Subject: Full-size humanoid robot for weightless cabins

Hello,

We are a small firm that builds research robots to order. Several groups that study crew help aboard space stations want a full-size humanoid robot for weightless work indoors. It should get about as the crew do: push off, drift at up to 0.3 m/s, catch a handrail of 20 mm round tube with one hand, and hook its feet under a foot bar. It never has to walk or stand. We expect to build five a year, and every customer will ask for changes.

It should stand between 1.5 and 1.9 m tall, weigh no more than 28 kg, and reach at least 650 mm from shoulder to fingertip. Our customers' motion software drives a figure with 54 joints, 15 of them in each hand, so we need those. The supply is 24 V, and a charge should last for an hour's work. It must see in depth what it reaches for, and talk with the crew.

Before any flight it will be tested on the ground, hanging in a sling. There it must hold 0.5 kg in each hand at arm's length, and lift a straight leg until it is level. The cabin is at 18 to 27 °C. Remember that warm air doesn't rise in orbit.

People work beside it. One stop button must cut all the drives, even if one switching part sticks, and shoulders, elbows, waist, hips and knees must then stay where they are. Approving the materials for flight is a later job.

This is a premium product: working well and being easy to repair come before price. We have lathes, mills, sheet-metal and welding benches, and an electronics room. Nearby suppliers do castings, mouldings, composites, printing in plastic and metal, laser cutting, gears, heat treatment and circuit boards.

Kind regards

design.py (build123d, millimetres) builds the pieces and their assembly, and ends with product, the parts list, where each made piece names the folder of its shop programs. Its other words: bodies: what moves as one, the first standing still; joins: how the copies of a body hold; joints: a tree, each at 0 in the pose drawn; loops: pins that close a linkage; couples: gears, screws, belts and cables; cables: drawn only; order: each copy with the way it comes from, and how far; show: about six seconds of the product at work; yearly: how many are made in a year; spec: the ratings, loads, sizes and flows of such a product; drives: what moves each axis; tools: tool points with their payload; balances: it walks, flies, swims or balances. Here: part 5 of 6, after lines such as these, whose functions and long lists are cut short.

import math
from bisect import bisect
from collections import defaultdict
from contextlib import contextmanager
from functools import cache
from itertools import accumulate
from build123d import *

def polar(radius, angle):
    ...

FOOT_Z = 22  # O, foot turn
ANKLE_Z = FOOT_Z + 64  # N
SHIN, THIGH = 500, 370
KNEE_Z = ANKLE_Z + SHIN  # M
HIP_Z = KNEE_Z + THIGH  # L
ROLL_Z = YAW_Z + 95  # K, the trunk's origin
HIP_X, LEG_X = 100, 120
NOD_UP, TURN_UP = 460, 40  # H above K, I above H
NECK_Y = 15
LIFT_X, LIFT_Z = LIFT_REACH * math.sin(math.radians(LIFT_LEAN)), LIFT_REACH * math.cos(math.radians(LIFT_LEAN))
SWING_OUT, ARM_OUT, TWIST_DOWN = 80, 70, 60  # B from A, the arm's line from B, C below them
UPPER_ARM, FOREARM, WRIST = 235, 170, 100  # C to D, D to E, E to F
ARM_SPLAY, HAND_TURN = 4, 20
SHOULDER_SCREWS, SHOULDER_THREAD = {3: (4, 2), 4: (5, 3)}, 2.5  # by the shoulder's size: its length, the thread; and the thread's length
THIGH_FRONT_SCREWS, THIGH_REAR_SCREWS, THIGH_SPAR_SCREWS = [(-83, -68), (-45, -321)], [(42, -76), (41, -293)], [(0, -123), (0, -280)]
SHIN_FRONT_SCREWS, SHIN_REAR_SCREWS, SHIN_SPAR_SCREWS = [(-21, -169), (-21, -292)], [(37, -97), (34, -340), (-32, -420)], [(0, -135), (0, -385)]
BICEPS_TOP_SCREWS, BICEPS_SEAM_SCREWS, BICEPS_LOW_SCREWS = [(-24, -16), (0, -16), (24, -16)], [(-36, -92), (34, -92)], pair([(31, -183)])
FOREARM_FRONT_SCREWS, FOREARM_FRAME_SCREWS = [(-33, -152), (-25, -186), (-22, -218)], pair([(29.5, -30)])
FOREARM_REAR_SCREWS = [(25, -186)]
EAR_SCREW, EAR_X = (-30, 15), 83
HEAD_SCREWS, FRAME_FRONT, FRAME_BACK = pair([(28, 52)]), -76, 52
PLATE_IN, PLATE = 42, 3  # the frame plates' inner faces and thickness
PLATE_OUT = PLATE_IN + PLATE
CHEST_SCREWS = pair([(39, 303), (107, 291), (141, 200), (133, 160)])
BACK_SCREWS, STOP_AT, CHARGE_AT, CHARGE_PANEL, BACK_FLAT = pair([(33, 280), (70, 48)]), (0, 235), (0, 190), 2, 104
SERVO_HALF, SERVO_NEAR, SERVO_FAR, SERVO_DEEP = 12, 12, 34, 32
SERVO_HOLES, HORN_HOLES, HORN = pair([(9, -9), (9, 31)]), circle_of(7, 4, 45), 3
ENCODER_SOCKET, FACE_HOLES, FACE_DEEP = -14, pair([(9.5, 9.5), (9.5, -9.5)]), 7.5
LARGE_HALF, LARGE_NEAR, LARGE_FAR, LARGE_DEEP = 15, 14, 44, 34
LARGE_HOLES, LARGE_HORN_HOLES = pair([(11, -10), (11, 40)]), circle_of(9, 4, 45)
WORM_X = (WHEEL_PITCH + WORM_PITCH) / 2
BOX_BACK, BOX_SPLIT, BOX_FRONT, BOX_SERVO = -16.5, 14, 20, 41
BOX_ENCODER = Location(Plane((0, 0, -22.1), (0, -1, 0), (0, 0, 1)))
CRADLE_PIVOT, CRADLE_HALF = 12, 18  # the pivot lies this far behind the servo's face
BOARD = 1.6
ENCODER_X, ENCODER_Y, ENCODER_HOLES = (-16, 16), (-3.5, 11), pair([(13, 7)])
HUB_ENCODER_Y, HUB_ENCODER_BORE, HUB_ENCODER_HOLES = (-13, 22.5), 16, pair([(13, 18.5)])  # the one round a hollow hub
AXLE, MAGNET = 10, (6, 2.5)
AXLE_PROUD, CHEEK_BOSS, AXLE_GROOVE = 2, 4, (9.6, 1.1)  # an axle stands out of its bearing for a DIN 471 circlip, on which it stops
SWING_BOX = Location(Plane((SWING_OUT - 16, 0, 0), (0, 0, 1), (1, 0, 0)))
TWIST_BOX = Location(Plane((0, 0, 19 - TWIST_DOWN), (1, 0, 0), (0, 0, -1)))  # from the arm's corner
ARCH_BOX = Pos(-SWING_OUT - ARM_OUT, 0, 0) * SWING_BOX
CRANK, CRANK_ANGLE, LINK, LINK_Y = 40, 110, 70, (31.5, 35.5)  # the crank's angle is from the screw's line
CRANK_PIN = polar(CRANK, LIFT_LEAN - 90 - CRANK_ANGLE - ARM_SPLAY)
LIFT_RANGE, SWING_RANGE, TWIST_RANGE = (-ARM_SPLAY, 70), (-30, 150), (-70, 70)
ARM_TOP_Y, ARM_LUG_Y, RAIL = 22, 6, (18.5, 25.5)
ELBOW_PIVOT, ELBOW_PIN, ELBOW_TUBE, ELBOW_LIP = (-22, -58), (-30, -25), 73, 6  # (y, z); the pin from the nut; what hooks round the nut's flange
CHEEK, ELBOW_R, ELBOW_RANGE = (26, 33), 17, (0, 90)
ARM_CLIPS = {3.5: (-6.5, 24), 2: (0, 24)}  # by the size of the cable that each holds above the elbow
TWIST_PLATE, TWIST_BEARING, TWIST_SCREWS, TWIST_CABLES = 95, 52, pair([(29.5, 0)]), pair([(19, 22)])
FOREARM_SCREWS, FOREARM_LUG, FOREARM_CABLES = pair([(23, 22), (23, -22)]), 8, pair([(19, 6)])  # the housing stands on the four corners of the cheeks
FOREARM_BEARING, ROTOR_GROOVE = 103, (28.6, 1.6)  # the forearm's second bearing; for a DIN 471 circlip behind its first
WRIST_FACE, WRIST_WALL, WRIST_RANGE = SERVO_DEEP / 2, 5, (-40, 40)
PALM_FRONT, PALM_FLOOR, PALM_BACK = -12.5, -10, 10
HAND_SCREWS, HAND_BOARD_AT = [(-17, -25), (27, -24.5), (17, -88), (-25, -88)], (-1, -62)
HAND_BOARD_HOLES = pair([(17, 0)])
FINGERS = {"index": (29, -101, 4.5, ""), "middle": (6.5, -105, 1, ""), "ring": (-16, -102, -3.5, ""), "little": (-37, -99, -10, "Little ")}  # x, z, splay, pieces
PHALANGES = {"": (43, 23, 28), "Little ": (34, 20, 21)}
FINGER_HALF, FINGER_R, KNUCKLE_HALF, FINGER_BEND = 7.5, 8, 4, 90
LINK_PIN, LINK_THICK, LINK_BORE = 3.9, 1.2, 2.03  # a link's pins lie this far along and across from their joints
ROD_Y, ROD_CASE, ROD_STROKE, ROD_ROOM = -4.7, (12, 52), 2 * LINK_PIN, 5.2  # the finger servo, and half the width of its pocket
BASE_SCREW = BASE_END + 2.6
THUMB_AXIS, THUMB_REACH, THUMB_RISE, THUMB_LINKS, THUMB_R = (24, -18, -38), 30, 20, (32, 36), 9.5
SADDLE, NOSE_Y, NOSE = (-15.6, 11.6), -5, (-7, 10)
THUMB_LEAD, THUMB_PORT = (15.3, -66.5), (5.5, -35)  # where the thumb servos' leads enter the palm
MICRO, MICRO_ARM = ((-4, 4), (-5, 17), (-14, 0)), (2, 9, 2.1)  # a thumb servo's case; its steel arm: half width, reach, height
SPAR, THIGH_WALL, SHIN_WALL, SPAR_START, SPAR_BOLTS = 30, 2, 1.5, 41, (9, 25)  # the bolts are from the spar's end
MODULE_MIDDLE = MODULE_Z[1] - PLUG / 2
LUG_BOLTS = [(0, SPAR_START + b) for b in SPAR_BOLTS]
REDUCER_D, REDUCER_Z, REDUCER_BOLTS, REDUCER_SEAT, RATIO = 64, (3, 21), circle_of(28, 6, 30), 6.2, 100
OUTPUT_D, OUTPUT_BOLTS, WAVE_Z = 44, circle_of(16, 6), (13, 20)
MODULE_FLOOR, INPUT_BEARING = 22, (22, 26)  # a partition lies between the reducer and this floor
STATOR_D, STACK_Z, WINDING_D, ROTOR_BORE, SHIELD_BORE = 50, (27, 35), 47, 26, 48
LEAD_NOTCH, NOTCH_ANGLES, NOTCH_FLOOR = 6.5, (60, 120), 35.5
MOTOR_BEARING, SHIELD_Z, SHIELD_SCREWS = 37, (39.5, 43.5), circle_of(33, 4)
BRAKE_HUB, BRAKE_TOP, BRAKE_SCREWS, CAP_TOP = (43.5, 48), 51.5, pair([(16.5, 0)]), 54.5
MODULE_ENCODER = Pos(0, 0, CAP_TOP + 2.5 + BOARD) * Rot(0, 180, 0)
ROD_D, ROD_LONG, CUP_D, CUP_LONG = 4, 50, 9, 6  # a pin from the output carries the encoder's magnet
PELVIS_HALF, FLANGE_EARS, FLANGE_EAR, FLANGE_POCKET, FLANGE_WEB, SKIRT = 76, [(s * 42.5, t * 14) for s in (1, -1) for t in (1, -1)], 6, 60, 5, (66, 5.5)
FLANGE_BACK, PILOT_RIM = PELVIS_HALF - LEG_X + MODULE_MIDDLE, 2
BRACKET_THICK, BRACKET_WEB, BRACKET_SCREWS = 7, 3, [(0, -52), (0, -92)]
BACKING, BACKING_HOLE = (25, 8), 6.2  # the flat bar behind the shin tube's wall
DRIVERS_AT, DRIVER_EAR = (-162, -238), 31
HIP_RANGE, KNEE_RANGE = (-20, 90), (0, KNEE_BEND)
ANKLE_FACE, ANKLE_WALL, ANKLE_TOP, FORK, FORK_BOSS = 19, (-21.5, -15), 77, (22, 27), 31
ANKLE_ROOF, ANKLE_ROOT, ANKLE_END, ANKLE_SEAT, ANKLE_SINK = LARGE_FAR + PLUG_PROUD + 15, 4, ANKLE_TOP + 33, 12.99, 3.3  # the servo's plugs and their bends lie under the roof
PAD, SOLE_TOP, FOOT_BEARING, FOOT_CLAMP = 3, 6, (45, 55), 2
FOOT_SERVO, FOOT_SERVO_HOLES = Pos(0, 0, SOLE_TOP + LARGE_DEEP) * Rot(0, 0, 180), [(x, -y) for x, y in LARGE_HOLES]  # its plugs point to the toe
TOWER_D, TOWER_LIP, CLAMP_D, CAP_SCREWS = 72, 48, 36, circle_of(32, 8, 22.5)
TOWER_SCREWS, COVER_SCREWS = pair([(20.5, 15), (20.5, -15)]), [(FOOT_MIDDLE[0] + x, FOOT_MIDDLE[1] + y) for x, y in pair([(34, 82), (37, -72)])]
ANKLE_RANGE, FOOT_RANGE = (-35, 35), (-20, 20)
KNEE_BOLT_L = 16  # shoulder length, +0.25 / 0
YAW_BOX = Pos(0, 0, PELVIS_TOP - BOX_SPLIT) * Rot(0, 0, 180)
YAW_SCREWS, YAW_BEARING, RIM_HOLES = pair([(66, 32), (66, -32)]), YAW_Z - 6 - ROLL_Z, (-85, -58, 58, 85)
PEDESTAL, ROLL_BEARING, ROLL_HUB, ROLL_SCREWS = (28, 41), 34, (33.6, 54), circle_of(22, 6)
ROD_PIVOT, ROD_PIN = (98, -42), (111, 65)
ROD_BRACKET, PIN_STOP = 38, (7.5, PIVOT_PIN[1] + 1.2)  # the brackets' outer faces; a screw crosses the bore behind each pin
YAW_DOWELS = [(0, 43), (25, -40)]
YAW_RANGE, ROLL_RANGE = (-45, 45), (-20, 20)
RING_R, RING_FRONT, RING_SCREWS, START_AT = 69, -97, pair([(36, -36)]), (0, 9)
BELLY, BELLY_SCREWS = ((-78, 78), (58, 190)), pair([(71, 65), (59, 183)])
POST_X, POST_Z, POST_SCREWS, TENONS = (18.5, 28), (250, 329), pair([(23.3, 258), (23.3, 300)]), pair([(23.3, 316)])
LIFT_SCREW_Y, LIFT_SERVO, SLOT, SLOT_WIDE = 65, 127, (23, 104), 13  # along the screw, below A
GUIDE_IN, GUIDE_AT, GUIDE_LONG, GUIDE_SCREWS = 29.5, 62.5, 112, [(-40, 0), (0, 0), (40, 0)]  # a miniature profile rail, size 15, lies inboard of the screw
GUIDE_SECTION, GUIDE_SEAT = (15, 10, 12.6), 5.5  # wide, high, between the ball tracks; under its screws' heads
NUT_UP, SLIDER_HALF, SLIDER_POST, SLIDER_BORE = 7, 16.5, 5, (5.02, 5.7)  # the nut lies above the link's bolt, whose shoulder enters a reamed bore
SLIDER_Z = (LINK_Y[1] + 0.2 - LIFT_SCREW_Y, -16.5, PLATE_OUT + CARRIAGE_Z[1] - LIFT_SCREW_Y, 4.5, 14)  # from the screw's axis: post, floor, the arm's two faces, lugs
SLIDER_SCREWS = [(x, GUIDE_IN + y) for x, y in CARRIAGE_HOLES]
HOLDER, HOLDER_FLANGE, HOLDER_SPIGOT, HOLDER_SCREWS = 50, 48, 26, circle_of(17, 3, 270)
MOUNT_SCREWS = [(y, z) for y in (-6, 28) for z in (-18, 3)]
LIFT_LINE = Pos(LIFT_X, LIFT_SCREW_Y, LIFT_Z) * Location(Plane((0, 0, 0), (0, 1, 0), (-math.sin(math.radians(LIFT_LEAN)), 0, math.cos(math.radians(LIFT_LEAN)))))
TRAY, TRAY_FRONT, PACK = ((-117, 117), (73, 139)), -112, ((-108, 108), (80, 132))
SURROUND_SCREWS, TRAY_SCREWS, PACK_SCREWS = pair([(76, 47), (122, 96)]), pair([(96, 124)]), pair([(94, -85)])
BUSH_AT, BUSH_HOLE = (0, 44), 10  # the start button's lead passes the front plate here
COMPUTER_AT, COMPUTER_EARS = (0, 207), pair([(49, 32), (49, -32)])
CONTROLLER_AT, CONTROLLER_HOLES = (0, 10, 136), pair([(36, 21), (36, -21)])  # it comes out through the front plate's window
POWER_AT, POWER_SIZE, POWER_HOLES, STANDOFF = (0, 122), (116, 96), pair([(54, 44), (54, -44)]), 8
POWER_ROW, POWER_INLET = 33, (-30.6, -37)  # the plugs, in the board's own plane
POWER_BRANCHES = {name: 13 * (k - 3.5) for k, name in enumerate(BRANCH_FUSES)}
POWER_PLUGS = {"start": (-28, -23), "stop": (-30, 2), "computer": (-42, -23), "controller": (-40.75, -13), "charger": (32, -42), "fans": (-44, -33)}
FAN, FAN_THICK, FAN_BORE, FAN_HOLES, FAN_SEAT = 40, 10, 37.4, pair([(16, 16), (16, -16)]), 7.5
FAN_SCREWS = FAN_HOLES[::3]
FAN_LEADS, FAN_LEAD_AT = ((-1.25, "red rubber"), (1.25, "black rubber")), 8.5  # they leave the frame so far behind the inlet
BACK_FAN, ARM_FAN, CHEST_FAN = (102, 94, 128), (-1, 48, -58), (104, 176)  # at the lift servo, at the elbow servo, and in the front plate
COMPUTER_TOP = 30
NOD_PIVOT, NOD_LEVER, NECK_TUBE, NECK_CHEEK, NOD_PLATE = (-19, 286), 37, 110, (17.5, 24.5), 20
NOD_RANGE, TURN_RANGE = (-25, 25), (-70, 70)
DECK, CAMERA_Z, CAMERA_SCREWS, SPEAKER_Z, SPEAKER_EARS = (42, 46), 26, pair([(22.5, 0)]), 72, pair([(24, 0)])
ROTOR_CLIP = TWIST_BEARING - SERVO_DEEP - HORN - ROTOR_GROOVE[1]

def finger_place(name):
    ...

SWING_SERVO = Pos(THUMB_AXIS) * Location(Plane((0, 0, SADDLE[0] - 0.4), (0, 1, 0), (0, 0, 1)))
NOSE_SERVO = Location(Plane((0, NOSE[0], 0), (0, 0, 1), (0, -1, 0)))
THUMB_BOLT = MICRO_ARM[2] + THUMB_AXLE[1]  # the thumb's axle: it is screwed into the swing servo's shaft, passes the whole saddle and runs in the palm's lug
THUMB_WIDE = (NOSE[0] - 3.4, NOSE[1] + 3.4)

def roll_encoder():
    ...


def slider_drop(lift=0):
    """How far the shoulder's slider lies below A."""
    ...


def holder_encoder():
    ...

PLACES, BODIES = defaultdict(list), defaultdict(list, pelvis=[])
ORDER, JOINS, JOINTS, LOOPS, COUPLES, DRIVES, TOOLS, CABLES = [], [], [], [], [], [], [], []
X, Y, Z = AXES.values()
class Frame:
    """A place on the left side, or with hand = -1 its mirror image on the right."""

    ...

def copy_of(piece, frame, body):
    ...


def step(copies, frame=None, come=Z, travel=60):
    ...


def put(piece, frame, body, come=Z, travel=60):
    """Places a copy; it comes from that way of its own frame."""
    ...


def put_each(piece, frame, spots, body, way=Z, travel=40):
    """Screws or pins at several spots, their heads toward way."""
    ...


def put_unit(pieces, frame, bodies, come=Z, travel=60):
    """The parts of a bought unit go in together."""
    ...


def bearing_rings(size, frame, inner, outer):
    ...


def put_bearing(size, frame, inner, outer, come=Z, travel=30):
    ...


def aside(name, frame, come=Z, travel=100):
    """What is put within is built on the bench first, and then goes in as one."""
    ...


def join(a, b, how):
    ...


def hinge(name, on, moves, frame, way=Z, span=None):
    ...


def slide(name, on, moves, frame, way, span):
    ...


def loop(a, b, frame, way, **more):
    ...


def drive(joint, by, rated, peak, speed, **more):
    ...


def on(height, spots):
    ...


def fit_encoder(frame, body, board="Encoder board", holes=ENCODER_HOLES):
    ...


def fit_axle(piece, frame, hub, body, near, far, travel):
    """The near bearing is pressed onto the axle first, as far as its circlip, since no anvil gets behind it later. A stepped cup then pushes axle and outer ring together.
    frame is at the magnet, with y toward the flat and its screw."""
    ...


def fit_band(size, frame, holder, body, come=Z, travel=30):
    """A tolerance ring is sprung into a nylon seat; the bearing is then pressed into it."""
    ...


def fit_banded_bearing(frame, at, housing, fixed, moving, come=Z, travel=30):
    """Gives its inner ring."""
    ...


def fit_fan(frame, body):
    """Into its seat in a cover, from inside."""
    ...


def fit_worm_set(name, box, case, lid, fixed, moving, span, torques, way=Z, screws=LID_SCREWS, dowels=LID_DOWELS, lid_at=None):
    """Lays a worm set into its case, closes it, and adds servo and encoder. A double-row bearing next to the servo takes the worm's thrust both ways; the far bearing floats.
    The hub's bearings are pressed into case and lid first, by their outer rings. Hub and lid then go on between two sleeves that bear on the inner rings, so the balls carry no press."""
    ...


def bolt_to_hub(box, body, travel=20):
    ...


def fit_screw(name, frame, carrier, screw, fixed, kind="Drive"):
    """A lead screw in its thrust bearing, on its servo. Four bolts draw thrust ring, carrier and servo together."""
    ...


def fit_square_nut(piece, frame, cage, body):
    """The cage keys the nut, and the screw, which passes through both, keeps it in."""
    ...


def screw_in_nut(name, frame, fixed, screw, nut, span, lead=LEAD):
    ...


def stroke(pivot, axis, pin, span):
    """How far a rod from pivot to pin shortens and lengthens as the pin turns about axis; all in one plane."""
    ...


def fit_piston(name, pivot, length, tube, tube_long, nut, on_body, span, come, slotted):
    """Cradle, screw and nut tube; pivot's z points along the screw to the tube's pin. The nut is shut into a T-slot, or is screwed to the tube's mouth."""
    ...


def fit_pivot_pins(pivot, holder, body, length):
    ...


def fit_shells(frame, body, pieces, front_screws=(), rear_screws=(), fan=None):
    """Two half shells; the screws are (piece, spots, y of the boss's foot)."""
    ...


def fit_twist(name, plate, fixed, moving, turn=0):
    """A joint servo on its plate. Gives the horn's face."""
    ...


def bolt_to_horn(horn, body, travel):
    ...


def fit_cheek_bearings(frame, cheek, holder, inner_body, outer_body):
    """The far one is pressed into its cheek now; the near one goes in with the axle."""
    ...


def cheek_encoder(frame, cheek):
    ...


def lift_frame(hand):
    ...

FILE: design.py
def fit_shoulder(side, hand):
    at = lift_frame(hand)
    case = put("Shoulder case", at, side + " shoulder")
    fit_worm_set(side + " swing", at * SWING_BOX, case, "Shoulder lid", side + " shoulder", side + " arch", SWING_RANGE, (12, 20), -Z)
    return case


def arm_frames(hand):
    corner = lift_frame(hand) * Pos(SWING_OUT + ARM_OUT, 0, 0)
    top = corner * Pos(0, 0, -TWIST_DOWN)
    elbow = top * Pos(0, 0, -UPPER_ARM)
    return corner, top, elbow, elbow * Pos(0, 0, -FOREARM - WRIST) * Rot(0, 0, -HAND_TURN)


def elbow_pivot(top):
    way = Vector(0, ELBOW_PIN[0] - ELBOW_PIVOT[0], ELBOW_PIN[1] - UPPER_ARM - ELBOW_PIVOT[1])
    return top.at((0, *ELBOW_PIVOT), way, X.cross(way))


def fit_arm(side, hand):
    corner, top, elbow, wrist = arm_frames(hand)
    arch, upper, fore, rotor = (f"{side} {link}" for link in ("arch", "upper arm", "forearm", "rotor"))

    with aside(arch, corner, X, 40):
        fit_worm_set(side + " twist", corner * TWIST_BOX, put("Shoulder arch", corner, arch), "Twist lid", arch, upper, TWIST_RANGE, (6, 10))
    bolt_to_hub(corner * ARCH_BOX, arch)
    rails = put("Upper arm frame", top, upper, -Z, 40)
    bolt_to_hub(corner * TWIST_BOX, upper, 260)

    pin = (ELBOW_PIN[0], ELBOW_PIN[1] - UPPER_ARM)
    pivot = elbow_pivot(top)
    travel = stroke(ELBOW_PIVOT, (0, -UPPER_ARM), pin, [-a for a in ELBOW_RANGE])
    servo = fit_piston(side + " elbow", pivot, math.dist(pin, ELBOW_PIVOT), "Elbow tube", ELBOW_TUBE, "Piston nut", upper, travel, -Y, True)
    fit_pivot_pins(pivot, rails, upper, 20)

    with aside(fore, elbow, -Z, 70):
        cheeks = put("Forearm frame", elbow, fore)
        bearings = fit_cheek_bearings(elbow, CHEEK, cheeks, upper, fore)
        horn = fit_twist(side + " forearm twist", plate := elbow * Pos(0, 0, -TWIST_PLATE) * Rot(0, 180, 0), fore, rotor, HAND_TURN)
        with aside(rotor, plate, Z, 70):
            housing = put("Forearm housing", plate, fore)
            journals = [fit_banded_bearing(plate, at, housing, fore, rotor, come, 60) for at, come in ((TWIST_BEARING, -Z), (FOREARM_BEARING, Z))]
            shaft = put("Forearm rotor", wrist, rotor, -Z, 90)
            put("Large circlip", horn * Pos(0, 0, ROTOR_CLIP + 0.1), rotor, -Z, 60)
        for inner in journals:
            join(shaft, inner, "press")
        put_each("Tapping screw 3.5x19", plate, on(FOREARM_LUG, FOREARM_SCREWS), fore, Z, 70)
        bolt_to_horn(horn, rotor, 160)
        face = wrist.at((WRIST_FACE, 0, 0), X, Z)
        bender = put_unit(["Joint servo case", "Joint servo horn"], face, [rotor, side + " hand"], Z, 50)
        put_each("Cap screw M2.5x6", face, on(-SERVO_DEEP - 2.2, SERVO_HOLES), rotor, -Z, 15)
        with aside(side + " hand", wrist, -Z, 50):
            palm = fit_hand(side, wrist)
        bolt_to_horn(face * Pos(0, 0, HORN), side + " hand", 15)
        join(put("Knurled pin 5x10", wrist.at((-WRIST_FACE - 0.5, 0, 0), -X), side + " hand", Z, 20), palm, "press")
    fit_axle("Elbow axle", elbow.at((CHEEK[1] + AXLE_PROUD, 0, 0), X, Y), rails, upper, *bearings, 80)
    join(put("Knurled pin 5x20", elbow.at((-10, *ELBOW_PIN), X), fore, Z, 45), cheeks, "press")
    fit_encoder(cheek_encoder(elbow, CHEEK), fore)

    screw = "Tapping screw 2.9x9.5"
    fit_shells(top, upper, ["Biceps front", "Biceps rear"], [(screw, BICEPS_TOP_SCREWS, ARM_TOP_Y)], [(screw, BICEPS_SEAM_SCREWS, 0), (screw, BICEPS_LOW_SCREWS, ARM_LUG_Y)], ARM_FAN)
    fit_shells(elbow, fore, ["Forearm front", "Forearm rear"], [(screw, FOREARM_FRONT_SCREWS, 0)], [(screw, FOREARM_REAR_SCREWS, 0), (screw, FOREARM_FRAME_SCREWS, ELBOW_R)])

    hinge(side + " elbow", upper, fore, elbow, -X, ELBOW_RANGE)
    loop(side + " elbow nut", fore, elbow * Pos(0, *ELBOW_PIN), X)
    drive(side + " elbow", servo, 8, 12, 30)  # 1 N m on a lead of 3 gives 630 N at 30% efficiency, on a lever of 25 to 39; the controller keeps the push to 480 N
    hinge(side + " forearm twist", fore, rotor, elbow * Pos(0, 0, -FOREARM), Z, (HAND_TURN - 90, HAND_TURN + 90))
    hinge(side + " wrist", rotor, side + " hand", wrist, -X, WRIST_RANGE)
    drive(side + " wrist", bender, 1.5, 4, 90)
    TOOLS.append({"on": palm, "at": wrist.point(0, -30, -90), "payload_kg": 0.5})


def fit_finger(name, at, kind, hand):
    """One finger on its base: the servo pulls the first segment, and each link the one after."""
    def pin(frame, spot, length, body, holder):
        """The short ones are shut in by the next segment's fork."""
        join(put({8: "Pin 2x8", 14: "Knurled pin 2x14"}[length], frame.at((-length / 2, *spot), X), body, Z, 18), holder, "press")

    parent, holder, frame = hand, put("Finger base", at, hand), at
    servo = put_unit(["Finger servo case", "Finger servo rod"], at, [hand, name + " rod"], -Y, 20)
    put("Finger spring", at * Pos(0, ROD_Y, ROD_CASE[1]), hand, -Y, 20)  # the case leaves its seat only in an overload, so it counts to the hand
    slide(name + " rod", hand, name + " rod", at * Pos(0, ROD_Y, ROD_CASE[0]), Z, (0, ROD_STROKE))
    puller = name + " rod"
    for k, (segment, link, length) in enumerate(zip(("first phalanx", "second phalanx", "fingertip"), ("first link", "second link", None), PHALANGES[kind]), 1):
        body = f"{name} {k}"
        if link:
            put((kind + link).capitalize(), frame, body + " link", Vector(0, -LINK_PIN, -length / 2).normalized(), 20)
            pin(frame, (LINK_PIN, -LINK_PIN), 8, parent, holder)
            hinge(body + " link", parent, body + " link", frame * Pos(0, LINK_PIN, -LINK_PIN), -X, (0, FINGER_BEND))
        holder = put((kind + segment).capitalize(), frame, body, -Z, 60)
        pin(frame, (0, 0), 14, body, holder)
        pin(frame, (-LINK_PIN, -LINK_PIN), 14, body, holder)
        hinge(body, parent, body, frame, -X, (0, FINGER_BEND))
        loop(puller, body, frame * Pos(0, -LINK_PIN, -LINK_PIN), X, **({"type": "slot", "along": at.way(Y)} if k == 1 else {}))
        parent, puller, frame = body, body + " link", frame * Pos(0, 0, -length)
    drive(name + " 1", servo, 0.27, 0.39, 120)  # 70 N on a lever of 3.9 to 5.5. The links share it among three joints: 4 N at the tip of a closed finger, and a rail is held in the hook of all four


def fit_thumb_servo(name, frame, turn, holder, fixed, come):
    servo = [copy_of("Thumb servo case", frame, fixed), copy_of("Thumb servo shaft", frame * Rot(0, 0, turn), name)]
    step(servo, frame, come, 35)
    join(servo[0], holder, "glue")
    drive(name, servo, 0.15, 0.4, 120)

def fit_hand(side, wrist):
    hand, thumb = side + " hand", side + " thumb"
    palm = put("Palm", wrist, hand)
    fit_thumb_servo(thumb + " swing", wrist * SWING_SERVO, 0, palm, hand, X)
    root = wrist * Pos(THUMB_AXIS)
    with aside(thumb, root, X, 40):
        parent, holder, nose = thumb + " swing", put("Thumb saddle", root, thumb + " swing"), root * Pos(THUMB_REACH, NOSE_Y, 0)
        for k, (piece, rise, length) in enumerate(zip(("Thumb phalanx", "Thumb tip"), (THUMB_RISE, 0), THUMB_LINKS), 1):
            body, frame = f"{thumb} {k}", nose * Rot(0, -rise, 0)
            fit_thumb_servo(body, nose * NOSE_SERVO, rise, holder, parent, Z)
            holder = put(piece, frame, body, X, 30)
            join(put("Knurled pin 3x6", frame.at((0, NOSE[1] - 2.7, 0), Y), body, Z, 10), holder, "press")
            put_each("Cap screw M2x4", frame, [(0, THUMB_WIDE[0], 0)], body, -Y, 10)
            hinge(body, parent, body, frame, Y, (0, FINGER_BEND))
            parent, nose = body, frame * Pos(length, 0, 0)
    put_each("Shoulder bolt 3x30", wrist * SWING_SERVO, [(0, 0, THUMB_BOLT)], thumb + " swing", Z, 40)
    hinge(thumb + " swing", hand, thumb + " swing", root, -Z, (0, FINGER_BEND))
    for name, (*_, kind) in FINGERS.items():
        at = wrist * finger_place(name)
        with aside(f"{side} {name}", at, Y, 40):
            fit_finger(f"{side} {name}", at, kind, hand)
        put_each("Tapping screw 2.2x6.5", at, [(0, -4, BASE_SCREW)], hand, Y, 25)
    with aside(side + " hand back", wrist, Y, 30):
        put("Hand back", wrist, hand)
        board = wrist.at((HAND_BOARD_AT[0], 7 - BOARD, HAND_BOARD_AT[1]), Y, Z)
        put("Hand board", board, hand, -Z, 20)
        put_each("Tapping screw 2.2x6.5", board, on(0, HAND_BOARD_HOLES), hand, -Z, 15)
    put_each("Tapping screw 2.2x6.5", wrist, [(x, PALM_BACK + 2, z) for x, z in HAND_SCREWS], hand, Y, 15)
    return palm


def fit_module(name, at, output, case, span, way):
    """Motor, reducer, brake and encoder in their housing."""
    rotor = name + " rotor"
    housing = put("Module housing", at, case)
    motor = put_unit(["Stator", "Rotor"], at, [case, rotor], -Z, 40)
    with aside(name + " reducer", at, -Z, 50):
        reducer = put_unit(["Reducer case", "Reducer output", "Wave generator"], at, [case, output, rotor])
        partition = put("Motor partition", at, case, Z, 15)
        with aside(name + " shaft", at, Z, 20):  # both bearings are pressed on while an anvil reaches the shaft's ends
            shaft = put("Rotor shaft", at, rotor)
            near = put_bearing("6701", at * Pos(0, 0, INPUT_BEARING[0]), rotor, case, -Z, 15)
            inner, outer = put_bearing("6800", at * Pos(0, 0, MOTOR_BEARING), rotor, case, Z, 20)
    put_each("Cap screw M3x25", at, on(REDUCER_SEAT, REDUCER_BOLTS), case, -Z, 35)
    join(outer, put("Motor shield", at, case, Z, 20), "glue")
    brake = put_unit(["Brake body", "Brake hub"], at, [case, rotor], Z, 20)
    put_each("Cap screw M2.5x8", at, on(BRAKE_TOP - 4, BRAKE_SCREWS), case, Z, 20)
    rod = put(f"Pin {ROD_D}x{ROD_LONG}", at * Pos(0, 0, CAP_TOP - MAGNET[1] - ROD_LONG), output, Z, 60)
    join(cup := put("Magnet cup", at * Pos(0, 0, CAP_TOP), output, Z, 10), rod, "press")
    join(put("Magnet", at * Pos(0, 0, CAP_TOP - MAGNET[1]), output, Z, 10), cup, "glue")
    put("Module cap", at, case, Z, 20)
    put_each("Cap screw M3x12", at, on(SHIELD_Z[1] + 2, SHIELD_SCREWS), case, Z, 25)
    fit_encoder(at * MODULE_ENCODER, case)
    for a, b, how in ((reducer[2], shaft, "glue"), (inner, shaft, "press"), (near[0], shaft, "press"), (near[1], partition, "glue"), (brake[1], shaft, "glue"), (rod, reducer[1], "press"), (motor[0], housing, "glue"), (motor[1], shaft, "glue")):
        join(a, b, how)  # the glue is retaining compound, which lets go when it is heated
    parent, child = (output, case) if name.endswith("hip") else (case, output)
    hinge(name, parent, child, at * Pos(0, 0, HIP_X - LEG_X + MODULE_MIDDLE), way, span)
    hinge(rotor, case, rotor, at * Pos(0, 0, STACK_Z[0]), way)
    COUPLES.append({"follows": rotor, "drive": name, "ratio": -RATIO if child == output else RATIO, "between": [reducer[2], reducer[1]], "unit": True})
    drive(name, motor, 16, 37, 120, brake=True)  # the reducer's ratings; the motor gives 0.28 x 100 x 0.7


def bolt_through_spar(frame, heights, body):
    put_each("Cap screw M5x40", frame, [(SPAR / 2, 0, z) for z in heights], body, X, 50)
    put_each("Lock nut", frame, [(-SPAR / 2, 0, z) for z in heights], body, -X, 20)


def leg_frames(hand):
    hip, knee, ankle = (Frame(Pos(LEG_X, 0, z), hand) for z in (HIP_Z, KNEE_Z, ANKLE_Z))
    return hip, knee, ankle, hip.at((-MODULE_MIDDLE, 0, 0), X, -Z), knee.at((-MODULE_MIDDLE, 0, 0), X, Z)


def fit_foot(side, ankle):
    shin, fork, foot = (f"{side} {link}" for link in ("shin", "ankle", "foot"))
    floor, face = ankle * Pos(0, 0, -ANKLE_Z), ankle.at((ANKLE_FACE, 0, 0), X, Z)
    holder = put("Ankle block", ankle.at((0, 0, 0), X, Z), shin, -Y, 45)
    bolt_through_spar(ankle, [ANKLE_TOP + b for b in SPAR_BOLTS], shin)
    pitch = put_unit(["Large servo case", "Large servo horn"], face, [shin, fork], Z, 45)
    put_each("Cap screw M3x8", face, on(ANKLE_WALL[0] + ANKLE_SINK - ANKLE_FACE, LARGE_HOLES), shin, -Z, 20)
    ring, outer = put_bearing("686", ankle.at((ANKLE_WALL[0], 0, 0), X), fork, shin, -Z, 15)
    join(outer, holder, "press")
    with aside(fork, ankle, -Z, 60):
        low, high = FOOT_BEARING
        tower = put("Foot tower", floor, foot)
        inner, outer = put_bearing("3010", floor * Pos(0, 0, low), fork, foot)
        join(outer, tower, "press")
        put("Foot bearing cap", floor * Pos(0, 0, high), foot, Z, 15)
        put_each("Tapping screw 2.9x9.5", floor, on(high + FOOT_CLAMP, CAP_SCREWS), foot, Z, 20)
        join(cheeks := put("Ankle fork", ankle, fork, Z, 30), inner, "press")
        put("Foot bearing washer", floor * Pos(0, 0, low - FOOT_CLAMP), fork, -Z, 50)
        top = floor * FOOT_SERVO
        turn = put_unit(["Large servo case", "Large servo horn"], top, [foot, fork], -Z, 50)
        put_each("Shoulder bolt 4x5", top, on(HORN + SHOULDER_SCREWS[4][0], LARGE_HORN_HOLES), fork, Z, 70)
    put_each("Shoulder bolt 4x5", face, on(FORK[1] - ANKLE_FACE, LARGE_HORN_HOLES), fork, Z, 20)
    pin = put("Knurled pin 6x14", ankle.at((14 - FORK_BOSS, 0, 0), -X), fork, Z, 20)
    join(pin, cheeks, "press")
    join(pin, ring, "glue")  # bearing retaining compound of medium strength
    put("Foot cover", floor, foot, -Z, 110)
    sole = put("Sole", floor * Pos(0, 0, (PAD + SOLE_TOP) / 2), foot, -Z, 20)
    put_each("Button screw M3x8", floor, on(PAD, FOOT_SERVO_HOLES), foot, -Z, 20)
    put_each("Tapping screw 2.9x13", floor, on(PAD, TOWER_SCREWS + COVER_SCREWS), foot, -Z, 20)
    join(put("Sole pad", floor * Pos(0, 0, PAD / 2), foot, -Z, 15), sole, "glue")
    hinge(side + " ankle", shin, fork, ankle, -X, ANKLE_RANGE)
    hinge(side + " foot turn", fork, foot, floor * Pos(0, 0, FOOT_Z), Z, FOOT_RANGE)
    drive(side + " ankle", pitch, 5, 15, 90)
    drive(side + " foot turn", turn, 5, 8, 90)  # the peak is kept to what the fork bears at the horn's screws


def fit_leg(side, hand):
    hip, knee, ankle, hip_drive, knee_drive = leg_frames(hand)
    thigh, shin = side + " thigh", side + " shin"
    with aside(side + " leg", hip, X, 40):
        put("Thigh spar", hip, thigh)
        with aside(side + " hip module", hip, Z, 50):
            fit_module(side + " hip", hip_drive, "pelvis", thigh, HIP_RANGE, -Z)
            put("Hip flange", hip_drive, "pelvis", -Z, 20)
            put_each("Cap screw M4x12", hip_drive, on(-FLANGE_WEB, OUTPUT_BOLTS), "pelvis", -Z, 30)
        with aside(side + " knee module", knee, -Z, 50):
            fit_module(side + " knee", knee_drive, shin, thigh, KNEE_RANGE, Z)
            put("Knee bracket", knee_drive, shin, -Z, 20)
            put_each("Cap screw M4x10", knee_drive, on(-BRACKET_WEB, OUTPUT_BOLTS), shin, -Z, 20)
        bolt_through_spar(hip, [z for _, y in LUG_BOLTS for z in (-y, y - THIGH)], thigh)
        for z in DRIVERS_AT:
            put("Leg driver", at := hip.at((-SPAR / 2, 0, z), -X, Z), thigh, Z, 20)
            put_each("Tapping screw 2.9x9.5", at, on(3, [(0, DRIVER_EAR), (0, -DRIVER_EAR)]), thigh, Z, 25)
        with aside(shin, knee, -Z, 70):
            put("Shin spar", knee, shin)
            put("Shin backing", wall := knee.at((SHIN_WALL - SPAR / 2, 0, 0), X, Z), shin, Y, 70)
        put_each("Shoulder bolt 6x16", wall, on(BACKING[1] - KNEE_BOLT_L, BRACKET_SCREWS), shin, Z, 60)  # the shoulder stops 1 short of its bore's floor, so the head clamps
        fit_foot(side, ankle)
    put_each("Tapping screw 4.2x19", hip_drive, on(FLANGE_BACK + FLANGE_EAR, FLANGE_EARS), "pelvis", Z, 80)
    small, large = "Tapping screw 2.9x9.5", "Tapping screw 3.5x13"
    fit_shells(hip, thigh, ["Thigh front", "Thigh rear"], [(small, THIGH_FRONT_SCREWS, 0)], [(small, THIGH_REAR_SCREWS, 0), (large, THIGH_SPAR_SCREWS, SPAR / 2)])
    fit_shells(knee, shin, ["Shin front", "Shin rear"], [(small, SHIN_FRONT_SCREWS, 0)], [(small, SHIN_REAR_SCREWS, 0), (large, SHIN_SPAR_SCREWS, SPAR / 2)])


SIDES = (("left", 1), ("right", -1))
K = Frame(Pos(0, 0, ROLL_Z))
H = K * Pos(0, NECK_Y, NOD_UP)
HEAD = H * Pos(0, 0, TURN_UP)


def across(y, spots):
    return [(x, y, z) for x, z in spots]


def fit_waist():
    box = K * YAW_BOX
    lid = fit_worm_set("waist yaw", box, put("Pelvis", K, "pelvis"), "Yaw housing", "pelvis", "turntable", YAW_RANGE, (12, 20), Z, YAW_SCREWS, YAW_DOWELS, K)
    band = fit_band("6812", K * Pos(0, 0, YAW_BEARING), lid, "pelvis")
    inner, outer = put_bearing("6812", K * Pos(0, 0, YAW_BEARING), "turntable", "pelvis")
    join(outer, band, "press")
    join(table := put("Turntable", K, "turntable", Z, 30), inner, "press")
    bolt_to_hub(box, "turntable", 140)
    bands = [fit_band("6806", K.at(way * ROLL_BEARING, way), table, "turntable") for way in (Y, -Y)]
    rings = [put_bearing("6806", K.at(way * ROLL_BEARING, way), "trunk", "turntable") for way in (Y, -Y)]
    for (_, outer), band in zip(rings, bands):
        join(outer, band, "press")
    fit_encoder(K * roll_encoder(), "turntable")
    return table, [inner for inner, _ in rings]


def rod_frame(hand):
    way = Vector(ROD_PIN[0] - ROD_PIVOT[0], 0, ROD_PIN[1] - ROD_PIVOT[1])
    return Frame(K.place, hand).at((ROD_PIVOT[0], 0, ROD_PIVOT[1]), way, Y.cross(way) * -1)


def fit_waist_rod(side, hand, table, plates):
    name, pivot = side + " waist", rod_frame(hand)
    face, end = pivot * Pos(0, 0, CRADLE_PIVOT), pivot * Pos(0, 0, math.dist(ROD_PIVOT, ROD_PIN))
    with aside(name + " rod", Frame(K.place, hand), X, 120):
        screw, servo = fit_screw(name, face, put("Waist cradle", face, name + " cradle"), "Waist screw", name + " cradle")
        with aside(name + " beam", pivot, Z, 80):
            nut = fit_square_nut("Waist nut", end, put("Waist nut beam", end, name + " nut"), name + " nut")
    fit_pivot_pins(pivot, table, "turntable", 20)
    put_each("Tapping screw 2.2x9.5", Frame(K.place, hand), [(ROD_PIVOT[0] + PIN_STOP[0], s * PIN_STOP[1], ROD_PIVOT[1]) for s in (1, -1)], "turntable", X, 25)
    for way in (X, -X):
        join(put("Knurled pin 5x20", end.at(way * (PLATE_OUT - 20), way), "trunk", Z, 30), plates[end.way(way)[1] < 0], "press")
    hinge(name + " cradle", "turntable", name + " cradle", pivot, X, (-18, 18))
    screw_in_nut(name, end, name + " cradle", screw, nut, stroke(ROD_PIVOT, (0, 0), ROD_PIN, ROLL_RANGE))
    loop(name + " nut", "trunk", end, X)
    return servo


def fit_lift_drive(side, hand):
    """On the rear plate: the screw draws a slider down its rail, and a link turns the shoulder. The carriage takes the link's offset pull: 24 N m at the peak, of the 58 that it bears."""
    name, line = side + " lift", Frame(K.place * LIFT_LINE, hand)
    face, at = line * Pos(0, 0, -LIFT_SERVO), line * Pos(0, 0, NUT_UP - slider_drop())
    bed, slider = (PLATE_OUT - LIFT_SCREW_Y, GUIDE_IN), at.at((0, 0, 0), X, Y)
    put("Lift rail", rail := line.at((*bed, -GUIDE_AT), X, Y), "trunk", Z, 20)
    put_each("Cap screw M3x8", rail, on(GUIDE_SEAT, GUIDE_SCREWS), "trunk", Z, 20)
    put("Lift carriage", at.at((*bed, 0), X, Y), name + " nut", X, 120)
    with aside(name + " drive", line, X, 50):
        screw, servo = fit_screw(name, face, put("Lift mount", face, "trunk"), "Shoulder screw", "trunk", "Lift")
        with aside(name + " slider", line, Z, 160):
            nut = fit_square_nut("Shoulder nut", at * Rot(0, 0, 180), put("Shoulder slider", slider, name + " nut"), name + " nut")
    put_each("Tapping screw 3.5x9.5", face, [(PLATE_IN - LIFT_SCREW_Y, *spot) for spot in MOUNT_SCREWS], "trunk", -X, 20)
    put_each("Cap screw M3x12", slider, on(SLIDER_Z[3], SLIDER_SCREWS), name + " nut", Z, 30)
    screw_in_nut(name, at, "trunk", screw, nut, [round(slider_drop() - slider_drop(a), 1) + s for a, s in zip(reversed(LIFT_RANGE), (-0.2, 0.2))])
    drive(name, servo, 11, 20, 29)  # 1.5 N m on a lead of 5 gives 560 N, on a lever of 26.6 to 46; the controller keeps the pull to 750 N


def holder_frame(hand, way):
    """The rear one is turned by a third, so that the carriage passes its bosses."""
    return Frame(K.place, hand).at((LIFT_X, 0, LIFT_Z), way, Z) * Rot(0, 0, -120 * (way == Y))


def lift_bearings(way):
    return [bearing_rings("6800", holder_frame(hand, way) * Pos(0, 0, PLATE_IN), side + " shoulder", "trunk") for side, hand in SIDES]


def fit_holder(hand, way, bearing):
    """The seat of a shoulder's bearing in a frame plate. The nylon takes the outer ring with a hand's push."""
    face = holder_frame(hand, way)
    join(bearing[1], put("Bearing holder", face, "trunk", Z, 15), "press")
    put_each("Button screw M3x6", face, on(HOLDER_FLANGE, HOLDER_SCREWS), "trunk", Z, 15)


def fit_lift(side, hand, front, rear):
    """The screw leaves no room for an anvil behind the rear plate, so the shoulder gets its axle and both bearings on the bench, and goes in before the front plate."""
    name, at, shoulder = side + " lift", lift_frame(hand), side + " shoulder"
    crank = at * Pos(CRANK_PIN[0], 0, CRANK_PIN[1])
    pin = Frame(K.place * LIFT_LINE * Pos(-LIFT_SCREW_Y, 0, -slider_drop()), hand)
    level = Frame(Pos(crank.place.position), hand)
    with aside(shoulder, level, -Y, 110):
        case = fit_shoulder(side, hand)
        put("Lift link", level.at(Y * LINK_Y[0], Y, pin.place.position - crank.place.position), name + " link", Y, 30)
        join(put("Knurled pin 5x14", crank.at(Y * (PLATE_IN - 15), Y), shoulder, Z, 25), case, "press")
        fit_axle("Lift axle", at.at(-Y * HOLDER, -Y, Z), case, shoulder, front, rear, 120)
        step(rear, at, Y, 15)
    put("Shoulder bolt 5x10", pin.at(X * (LIFT_SCREW_Y + SLIDER_Z[0] + SLIDER_BORE[1]), -X), name + " nut", Z, 100)
    hinge(name, "trunk", shoulder, at, -Y, LIFT_RANGE)
    hinge(name + " link", shoulder, name + " link", crank * Pos(0, sum(LINK_Y) / 2, 0), -Y, (-90, 10))
    loop(name + " link", name + " nut", pin * Pos(sum(LINK_Y) / 2, 0, 0), X)


def nod_frame():
    way = Vector(0, NECK_Y - NOD_LEVER - NOD_PIVOT[0], NOD_UP - NOD_PIVOT[1])
    return K.at((0, *NOD_PIVOT), way, way.cross(X)), way.length


def fit_neck():
    post, (pivot, length) = put("Neck post", K, "trunk"), nod_frame()
    travel = stroke(NOD_PIVOT, (NECK_Y, NOD_UP), (NECK_Y - NOD_LEVER, NOD_UP), NOD_RANGE)
    servo = fit_piston("nod", pivot, length, "Neck tube", NECK_TUBE, "Neck nut", "trunk", travel, -Y, False)
    fit_pivot_pins(pivot, post, "trunk", 14)
    with aside("neck rocker", H, Z, 50):
        rocker = put("Neck rocker", H, "neck")
        bearings = fit_cheek_bearings(H, NECK_CHEEK, rocker, "trunk", "neck")
        horn = fit_twist("head turn", plate := H * Pos(0, 0, NOD_PLATE), "neck", "head")
        housing = put("Twist housing", plate, "neck", Z, 70)
        put_each("Tapping screw 2.9x13", plate, on(4, TWIST_SCREWS), "neck", Z, 70)
        inner = fit_banded_bearing(plate, TWIST_BEARING, housing, "neck", "head")
        join(put("Head frame", HEAD, "head", Z, 40), inner, "press")
        bolt_to_horn(horn, "head", 60)
    fit_axle("Nod axle", H.at((NECK_CHEEK[1] + AXLE_PROUD, 0, 0), X, Y), post, "trunk", *bearings, 60)
    join(put("Knurled pin 5x20", H.at((-10, -NOD_LEVER, 0), X), "neck", Z, 45), rocker, "press")
    fit_encoder(cheek_encoder(H, NECK_CHEEK), "neck")
    hinge("nod", "trunk", "neck", H, X, NOD_RANGE)
    loop("nod nut", "neck", H * Pos(0, -NOD_LEVER, 0), X)
    drive("nod", servo, 3, 8, 30)  # the screw could give 21; the controller keeps it to what the rocker bears
    hinge("head turn", "neck", "head", HEAD, Z, TURN_RANGE)


def fit_head():
    put("Camera", at := HEAD.at((0, FRAME_FRONT, CAMERA_Z), -Y, Z), "head", Z, 30)
    put_each("Cap screw M3x8", at, on(-4, CAMERA_SCREWS), "head", -Z, 15)
    put("Speaker", at := HEAD.at((0, FRAME_BACK, SPEAKER_Z), Y, Z), "head", Z, 20)
    put_each("Tapping screw 2.2x6.5", at, on(2, SPEAKER_EARS), "head", Z, 20)
    put("Skull", HEAD, "head", Y, 120)
    put_each("Tapping screw 2.9x9.5", HEAD, across(FRAME_BACK + 2.5, HEAD_SCREWS), "head", Y, 50)
    face = put("Face shell", HEAD, "head", -Y, 120)
    join(put("Face panel", HEAD, "head", -Y, 80), face, "glue")
    put_each("Tapping screw 2.9x9.5", HEAD, across(FRAME_FRONT - 2.5, HEAD_SCREWS), "head", -Y, 60)
    join(put("Brow band", HEAD, "head", -Y, 110), face, "glue")
    put("Visor", HEAD, "head", -Y, 120)
    for _, hand in SIDES:
        put("Ear", at := Frame(HEAD.place, hand).at((EAR_X, *EAR_SCREW), X, Z), "head", Z, 20)
        put_each("Tapping screw 2.9x13", at, [(0, 0, 2.5)], "head", Z, 25)


def fit_button(piece, panel):
    """On the bench, into a cover 3 thick, whose outer face is panel."""
    put(piece, panel, "trunk", Z, 40)
    put(piece + " nut", panel * Pos(0, 0, -3) * Rot(180, 0, 0), "trunk", Z, 40)


def fit_trunk_frame():
    """Gives the rear and the front plate."""
    rear_plate = put("Rear plate", K.at(Y * PLATE_OUT, -Y, Z), "trunk")
    rear = lift_bearings(Y)
    for (_, hand), bearing in zip(SIDES, rear):
        fit_holder(hand, Y, bearing)
    for side, hand in SIDES:
        fit_lift_drive(side, hand)
    put("Belly frame", K, "trunk", -Y, 100)
    put("Controller", at := K.at(CONTROLLER_AT, -Y, Z), "trunk", Z, 70)
    put_each("Tapping screw 2.2x6.5", at, on(BOARD, CONTROLLER_HOLES), "trunk", Z, 70)
    with aside("neck", K, -Y, 100):
        fit_neck()
    front = lift_bearings(-Y)
    for (side, hand), *bearings in zip(SIDES, front, rear):
        fit_lift(side, hand, *bearings)
    plate = put("Front plate", K.at(-Y * PLATE_IN, -Y, Z), "trunk", Z, 30)
    join(put("Cable bush", K.at(*across(-PLATE_OUT, [BUSH_AT]), -Y), "trunk", Z, 15), plate, "press")  # it snaps in; its barbs are not drawn
    for way in (1, -1):
        put_each("Tapping screw 3.5x13", K, across(way * PLATE_OUT, BELLY_SCREWS + POST_SCREWS), "trunk", Y * way, 50)
    for (_, hand), bearing in zip(SIDES, front):
        fit_holder(hand, -Y, bearing)
        fit_encoder(holder_frame(hand, -Y) * holder_encoder(), "trunk")
    return rear_plate, plate


def fit_electrics():
    at = K.at((POWER_AT[0], PLATE_OUT, POWER_AT[1]), Y, Z)
    put_each("Standoff", at, on(0, POWER_HOLES), "trunk", Z, 20)
    put("Power board", at := at * Pos(0, 0, STANDOFF), "trunk", Z, 50)
    put_each("Button screw M3x6", at, on(BOARD, POWER_HOLES), "trunk", Z, 50)
    put("Computer", at := K.at((COMPUTER_AT[0], -PLATE_OUT, COMPUTER_AT[1]), -Y, Z), "trunk", Z, 30)
    put_each("Button screw M3x6", at, on(3, COMPUTER_EARS), "trunk", Z, 40)
    put("Fan", at := at * Pos(0, 0, COMPUTER_TOP + FAN_THICK), "trunk", Z, 20)
    put_each("Button screw M3x16", at, on(0, FAN_SCREWS), "trunk", Z, 25)
    put("Fan", at := K.at(*across(-PLATE_OUT, [CHEST_FAN]), Y, Z), "trunk", -Z, 20)  # it draws air from the open shoulder into the chest; this leaves by the plate's windows and under the chest's edge
    put_each("Button screw M3x16", at, on(-FAN_THICK, FAN_SCREWS), "trunk", -Z, 25)


def fit_covers():
    with aside("waist ring", K, -Y, 40):
        ring = put("Waist ring", K, "trunk")
        with aside("waist boss", K, -Y, 40):
            centre = put("Waist boss", K, "trunk")
            fit_button("Start button", K.at((START_AT[0], RING_FRONT + 1, START_AT[1]), -Y))
        join(centre, ring, "glue")
    put("Belly surround", K, "trunk", -Y, 70)
    put("Chest plate", K, "trunk", -Y, 60)
    put_each("Button screw M3x6", K, across(-PLATE_OUT - 3, RING_SCREWS + SURROUND_SCREWS + TRAY_SCREWS + CHEST_SCREWS), "trunk", -Y, 80)
    put("Battery", K, "trunk", -Y, 80)
    put_each("Button screw M4x10", K, on(TRAY[1][0] + 2.5, PACK_SCREWS), "trunk", -Z, 25)
    with aside("back cover", K, Y, 160):
        put("Back cover", K, "trunk")
        for _, hand in SIDES:
            fit_fan(Frame(K.place, hand).at(BACK_FAN, Y, Z), "trunk")
        fit_button("Stop button", K.at((STOP_AT[0], BACK_FLAT, STOP_AT[1]), Y, Z))
        socket = K.at((CHARGE_AT[0], BACK_FLAT - CHARGE_PANEL, CHARGE_AT[1]), Y, X)
        shell, insert, _ = put_unit(["Charging socket", "Charging socket insert", "Charging socket pins"], socket, ["trunk"] * 3, -Z, 40)
        join(insert, shell, "crimp")  # as it is sold
        put("Charging socket nut", socket, "trunk", Z, 20)
    put_each("Button screw M3x6", K, across(PLATE_OUT + 2.5, BACK_SCREWS), "trunk", Y, 80)


def fit_robot():
    table, rings = fit_waist()
    with aside("trunk", K, Z, 130):
        plates = fit_trunk_frame()
        fit_electrics()
    for way, ring in zip((Y, -Y), rings):
        with aside(f"roll hub {len(PLACES['Roll hub']) + 1}", K, way, 40):
            join(hub := put("Roll hub", at := K.at((0, 0, 0), way, Z), "trunk"), ring, "glue")  # bearing retaining compound of medium strength
            if way == Y:
                join(put("Magnet", at * Pos(0, 0, PEDESTAL[0]), "trunk", -Z, 10), hub, "glue")
        put_each("Button screw M3x6", at, on(PLATE_OUT + 3, ROLL_SCREWS), "trunk", Z, 20)
    hinge("waist roll", "turntable", "trunk", K, Y, ROLL_RANGE)
    servos = [fit_waist_rod(side, hand, table, plates) for side, hand in SIDES]
    drive("waist roll", servos[0], 45, 60, 19)  # both rods drive, with 260 N each on levers of 93 to 107; only the left servo can be named
    for side, hand in SIDES:
        fit_leg(side, hand)
    fit_covers()
    fit_head()
    for side, hand in SIDES:
        fit_arm(side, hand)
    lay_cables()


def cable(d, *stretches, finish="black rubber"):
    """A stretch is (frame, body, corners...); each corner becomes a bend of 3.2 diameters' radius. The zigzag at a joint is the slack for its range."""
    corners = [(body, Vector(frame.point(*spot))) for frame, body, *spots in stretches for spot in spots]
    ways = [(b - a).normalized() for (_, a), (_, b) in zip(corners, corners[1:])]
    through = [(*corners[0], ways[0])]
    for (body, spot), come, go in zip(corners[1:], ways, ways[1:]):
        reach = 3.2 * d * math.tan(math.radians(come.get_angle(go)) / 2)
        through += [(body, spot - come * reach, come), (body, spot + go * reach, go)] if reach > 0.3 else [(body, spot, go)]
    through.append((*corners[-1], ways[-1]))
    CABLES.append({"d": d, "finish": finish, "through": [[body, [round(v, 2) for v in spot], [round(v, 3) for v in way]] for body, spot, way in through]})


def socket(face, body, x, lead=14, far=SERVO_FAR, deep=SERVO_DEEP):
    """The way out of a servo's bus socket at x = 6 or -6, or out of its encoder socket at 0."""
    z = 10.5 - deep if x else ENCODER_SOCKET
    return face, body, (x, far - 2.9, z), (x, far - 3 + lead, z)


def into(stretch):
    return *stretch[:2], *stretch[:1:-1]


def encoder_plug(frame, body, lead=8, edge=ENCODER_Y[1]):
    return frame, body, (0, edge - 0.3, -1.5), (0, edge + lead, -1.5)


def power_plug(spot, height, rise):
    """The way out of a plug on the power board."""
    x, y, z = POWER_AT[0] - spot[0], PLATE_OUT + STANDOFF + BOARD, POWER_AT[1] + spot[1]
    return K, "trunk", (x, y + height, z), (x, y + rise, z)


def branch(name):
    return power_plug((POWER_BRANCHES[name], POWER_ROW), 13, 27)

def lay_arm_cables(side, hand):
    trunk, lift = Frame(K.place, hand), lift_frame(hand)
    corner, top, elbow, wrist = arm_frames(hand)
    shoulder, arch, upper, cradle, fore, rotor, palm = (f"{side} {link}" for link in ("shoulder", "arch", "upper arm", "elbow cradle", "forearm", "rotor", "hand"))
    servo = lambda box: box.at((-WORM_X, -BOX_SERVO, 0), Y, X)
    a, b, c = trunk * LIFT_LINE * Pos(0, 0, -LIFT_SERVO), servo(lift * SWING_BOX), servo(corner * TWIST_BOX)
    d, e, f = elbow_pivot(top) * Pos(0, 0, CRADLE_PIVOT), elbow * Pos(0, 0, -TWIST_PLATE - SERVO_DEEP) * Rot(0, 180, 0), wrist.at((WRIST_FACE, 0, 0), X, Z)
    cable(3.5, branch(side + " shoulder"), (trunk, "trunk", (56, 82, 132)), into(socket(a, "trunk", 6, 25)))
    cable(3.5, socket(a, "trunk", -6, 25), (trunk, "trunk", (66, 84, 142), (62, 86, 235), (62, 86, 280)), (lift, shoulder, (30, 86, 36)), into(socket(b, shoulder, -6, 36)))
    cable(3.5, branch(side + " arm"), (trunk, "trunk", (33, 80, 216), (33, -8, 216), (72, -14, 226)), (lift, shoulder, (18, 0, -30), (18, 0, 0), (60, 0, 0)),
          (corner, arch, (-45, 0, 0), (-20, 0, 0), (-18, 20, -9), (-18, 44, -9), (5, 62.5, -9)), into(socket(c, arch, 6, 15)))
    cable(3.5, socket(c, arch, -6, 26), (corner, arch, (16, 62.5, -10), (10, 20, -10), (0, 0, -10), (0, 0, -50)), (top, upper, (0, 0, -5), (0, 0, -26), (5, 28, -25)), into(socket(d, cradle, 6, 20)))
    cable(3.5, socket(d, cradle, -6, 20), (top, upper, (*ARM_CLIPS[3.5], -135), (*ARM_CLIPS[3.5], -178), (17, 27, -208)), (elbow, fore, (-20, 26, -2), (19, 22, -34), (6, 34, -60), (6, 42.4, -80)), into(socket(e, fore, -6, 11.4)))
    cable(3.5, socket(e, fore, 6, 11.4), (elbow, fore, (-6, 42.4, -72), (-19, 6, -72), (-19, 6, -96), (-21, -17, -116)), (wrist, rotor, (-23, 1, 132), (3.5, 0, 130), (-5.5, -6, 80)), into(socket(f, rotor, -6, 25)))
    cable(3.5, socket(f, rotor, 6, 25.5), (wrist, rotor, (22, 7, 56.5), (14, 22, 36), (-4, 20, 23)), (wrist, palm, (17, 25, 4), (-9, 25, -11), (0, 8.8, -27), (0, 8.8, -49)))

    cable(2, encoder_plug(holder_frame(hand, -Y) * holder_encoder(), "trunk", 20), (trunk, "trunk", (94, -55, 203), (92, -10, 203), (35, 15, 201), (35, 76, 201), (58, 76, 176)), into(socket(a, "trunk", 0, 25)))
    cable(2, encoder_plug(lift * SWING_BOX * BOX_ENCODER, shoulder, 21, HUB_ENCODER_Y[1]), (lift, shoulder, (62, 38, 36)), into(socket(b, shoulder, 0, 24)))
    cable(2, encoder_plug(corner * TWIST_BOX * BOX_ENCODER, arch, 8, HUB_ENCODER_Y[1]), (corner, arch, (30.5, 52, -18)), into(socket(c, arch, 0, 38)))
    cable(2, encoder_plug(cheek_encoder(elbow, CHEEK), fore), (elbow, fore, (34, 23, -19), (16, 32, -12)), (top, upper, (-16, 34, -222), (12, 35, -196), (*ARM_CLIPS[2], -170), (*ARM_CLIPS[2], -100)), into(socket(d, cradle, 0, 16)))

    for shift, finish in FAN_LEADS:
        x, y, z = ARM_FAN[0] + 8 + shift, ARM_FAN[1] - FAN_LEAD_AT, ARM_FAN[2]
        cable(1.2, (top, upper, (x, y, z - FAN / 2), (x, y, z - 34), (x, 24, z - 34)), into(socket(d, cradle, 6 + shift, 16)), finish=finish)
        (x, y, z), (u, v) = (BACK_FAN[0] - 8 + shift, BACK_FAN[1] - FAN_LEAD_AT, BACK_FAN[2]), POWER_PLUGS["fans"]
        level = POWER_AT[1] + v - shift
        cable(1.2, power_plug((u + shift, v), 7, 31 + shift), (trunk, "trunk", (x, y, level), (x, y, z - FAN / 2)), finish=finish)

    nose = wrist * Pos(THUMB_AXIS) * Pos(THUMB_REACH, NOSE_Y, 0)
    for shift, finish in ((-0.65, "red rubber"), (0.65, "black rubber")):  # supply, and ground with the signal
        for (name, (x, *_)), port in zip(FINGERS.items(), (14.3, -4, -8, -15)):
            at, z = wrist * finger_place(name), ROD_CASE[1] - 4  # the loop rolls as the servo gives way
            cable(1.2, (at, palm, (shift, ROD_Y + 5, z), (shift, 4.2, z)), (wrist, palm, (port + math.copysign(8, x) + shift, 4.2, -38), (port - shift, 8.5, -38), (port - shift, 8.5, -49)), finish=finish)
        cable(1.2, (wrist, palm, *[(THUMB_LEAD[0] + shift, y, THUMB_LEAD[1]) for y in (THUMB_AXIS[1] + MICRO[0][1], 7 - BOARD)]), finish=finish)
        for k, (frame, body) in enumerate(((nose, "swing"), (nose * Rot(0, -THUMB_RISE, 0) * Pos(THUMB_LINKS[0], 0, 0), "1"))):
            x, y, z = 12 - 3 * k, THUMB_PORT[0] + shift, THUMB_PORT[1] + 1.4 * k - 0.7
            cable(1.2, (frame, f"{side} thumb {body}", (-14, NOSE[0] - MICRO[2][0], shift), (-14, 18 + 4 * k, shift), *[(-5, 36 + shift, shift - 6)] * k),
                  (wrist, palm, (54 - 8 * k, 4 + 9 * k + shift, z - 12), (52 + 4 * k, y, z), (22, y, z), (x + shift, 8.5, -41), (x + shift, 8.5, -49)), finish=finish)


def lay_leg_cables(side, hand):
    waist = Frame(K.place, hand)
    hip, knee, ankle, hip_drive, knee_drive = leg_frames(hand)
    thigh, shin, x = side + " thigh", side + " shin", -SPAR / 2 - 8.5
    port = lambda driver, z, y: (hip, thigh, (x, math.copysign(12.1, y), DRIVERS_AT[driver] + z), (x, y, DRIVERS_AT[driver] + z))
    cable(4, branch(side + " leg"), (waist, "trunk", (26, 80, 206), (26, 26, 206), (16, 26, 100), (16, 20, 45)), (waist, "turntable", (-6, 2, 0), (12, -16, -25), (3, -1.5, -62), (3, -1.5, -110)),
          (waist, "pelvis", (3, -1.5, -135), (3, -1.5, -152), (38, 26, -152), (46, 60, -152), (84, 58, -150)), (hip, thigh, (-24, 58, -66), (-64, 38, -84), (-80, 0, -100), (-66, -34, -112), (-48, -4, -116), (-42, 28, -122)), into(port(0, 18, 26)))
    for driver, drive_at, joint, up, rear in ((0, hip_drive, hip, -1, NOTCH_ANGLES[1]), (1, knee_drive, knee, 1, NOTCH_ANGLES[0])):
        leads = ((4, [(*polar(r, rear), NOTCH_FLOOR + 2.5) for r in (WINDING_D / 2, 52)], 31), (2, [(*polar(r, rear), SHIELD_Z[1] + 4.5) for r in (20, 60)], 36), (2, None, 40))
        for k, (d, way, y) in enumerate(leads):
            start = [(drive_at, thigh, *way)] if way else [encoder_plug(drive_at * MODULE_ENCODER, thigh, 30), (drive_at, thigh, (*polar(72, rear), 48))]
            cable(d, *start, (joint, thigh, (x, y, up * 76)), into(port(driver, 12 * k - 18 if driver else 6 - 12 * k, y)))
    cable(4, port(0, -18, -27), into(port(1, 18, -27)))
    cable(4, port(1, -18, -26), (hip, thigh, (-30, -26, -292), (-32, 20, -300), (-12, 44, -335)), (knee, shin, (4, 52, -5), (-8, 38, -42), (9, 22, -80), (9, 22, -400)), (ankle, shin, (-9, 23, 72)),
          into(socket(n := ankle.at((ANKLE_FACE, 0, 0), X, Z), shin, 6, 21, LARGE_FAR, LARGE_DEEP)))
    cable(4, socket(n, shin, -6, 26.8, LARGE_FAR, LARGE_DEEP), (ankle, shin, (10, 27, 67.8), (16, 30, 24)), (ankle, side + " foot", (-22, 36, 2), (22, 40, -20), (42, 26, -62), (36, -68, -69.5)),
          into(socket(ankle * Pos(0, 0, -ANKLE_Z) * FOOT_SERVO, side + " foot", -6, 27, LARGE_FAR, LARGE_DEEP)))
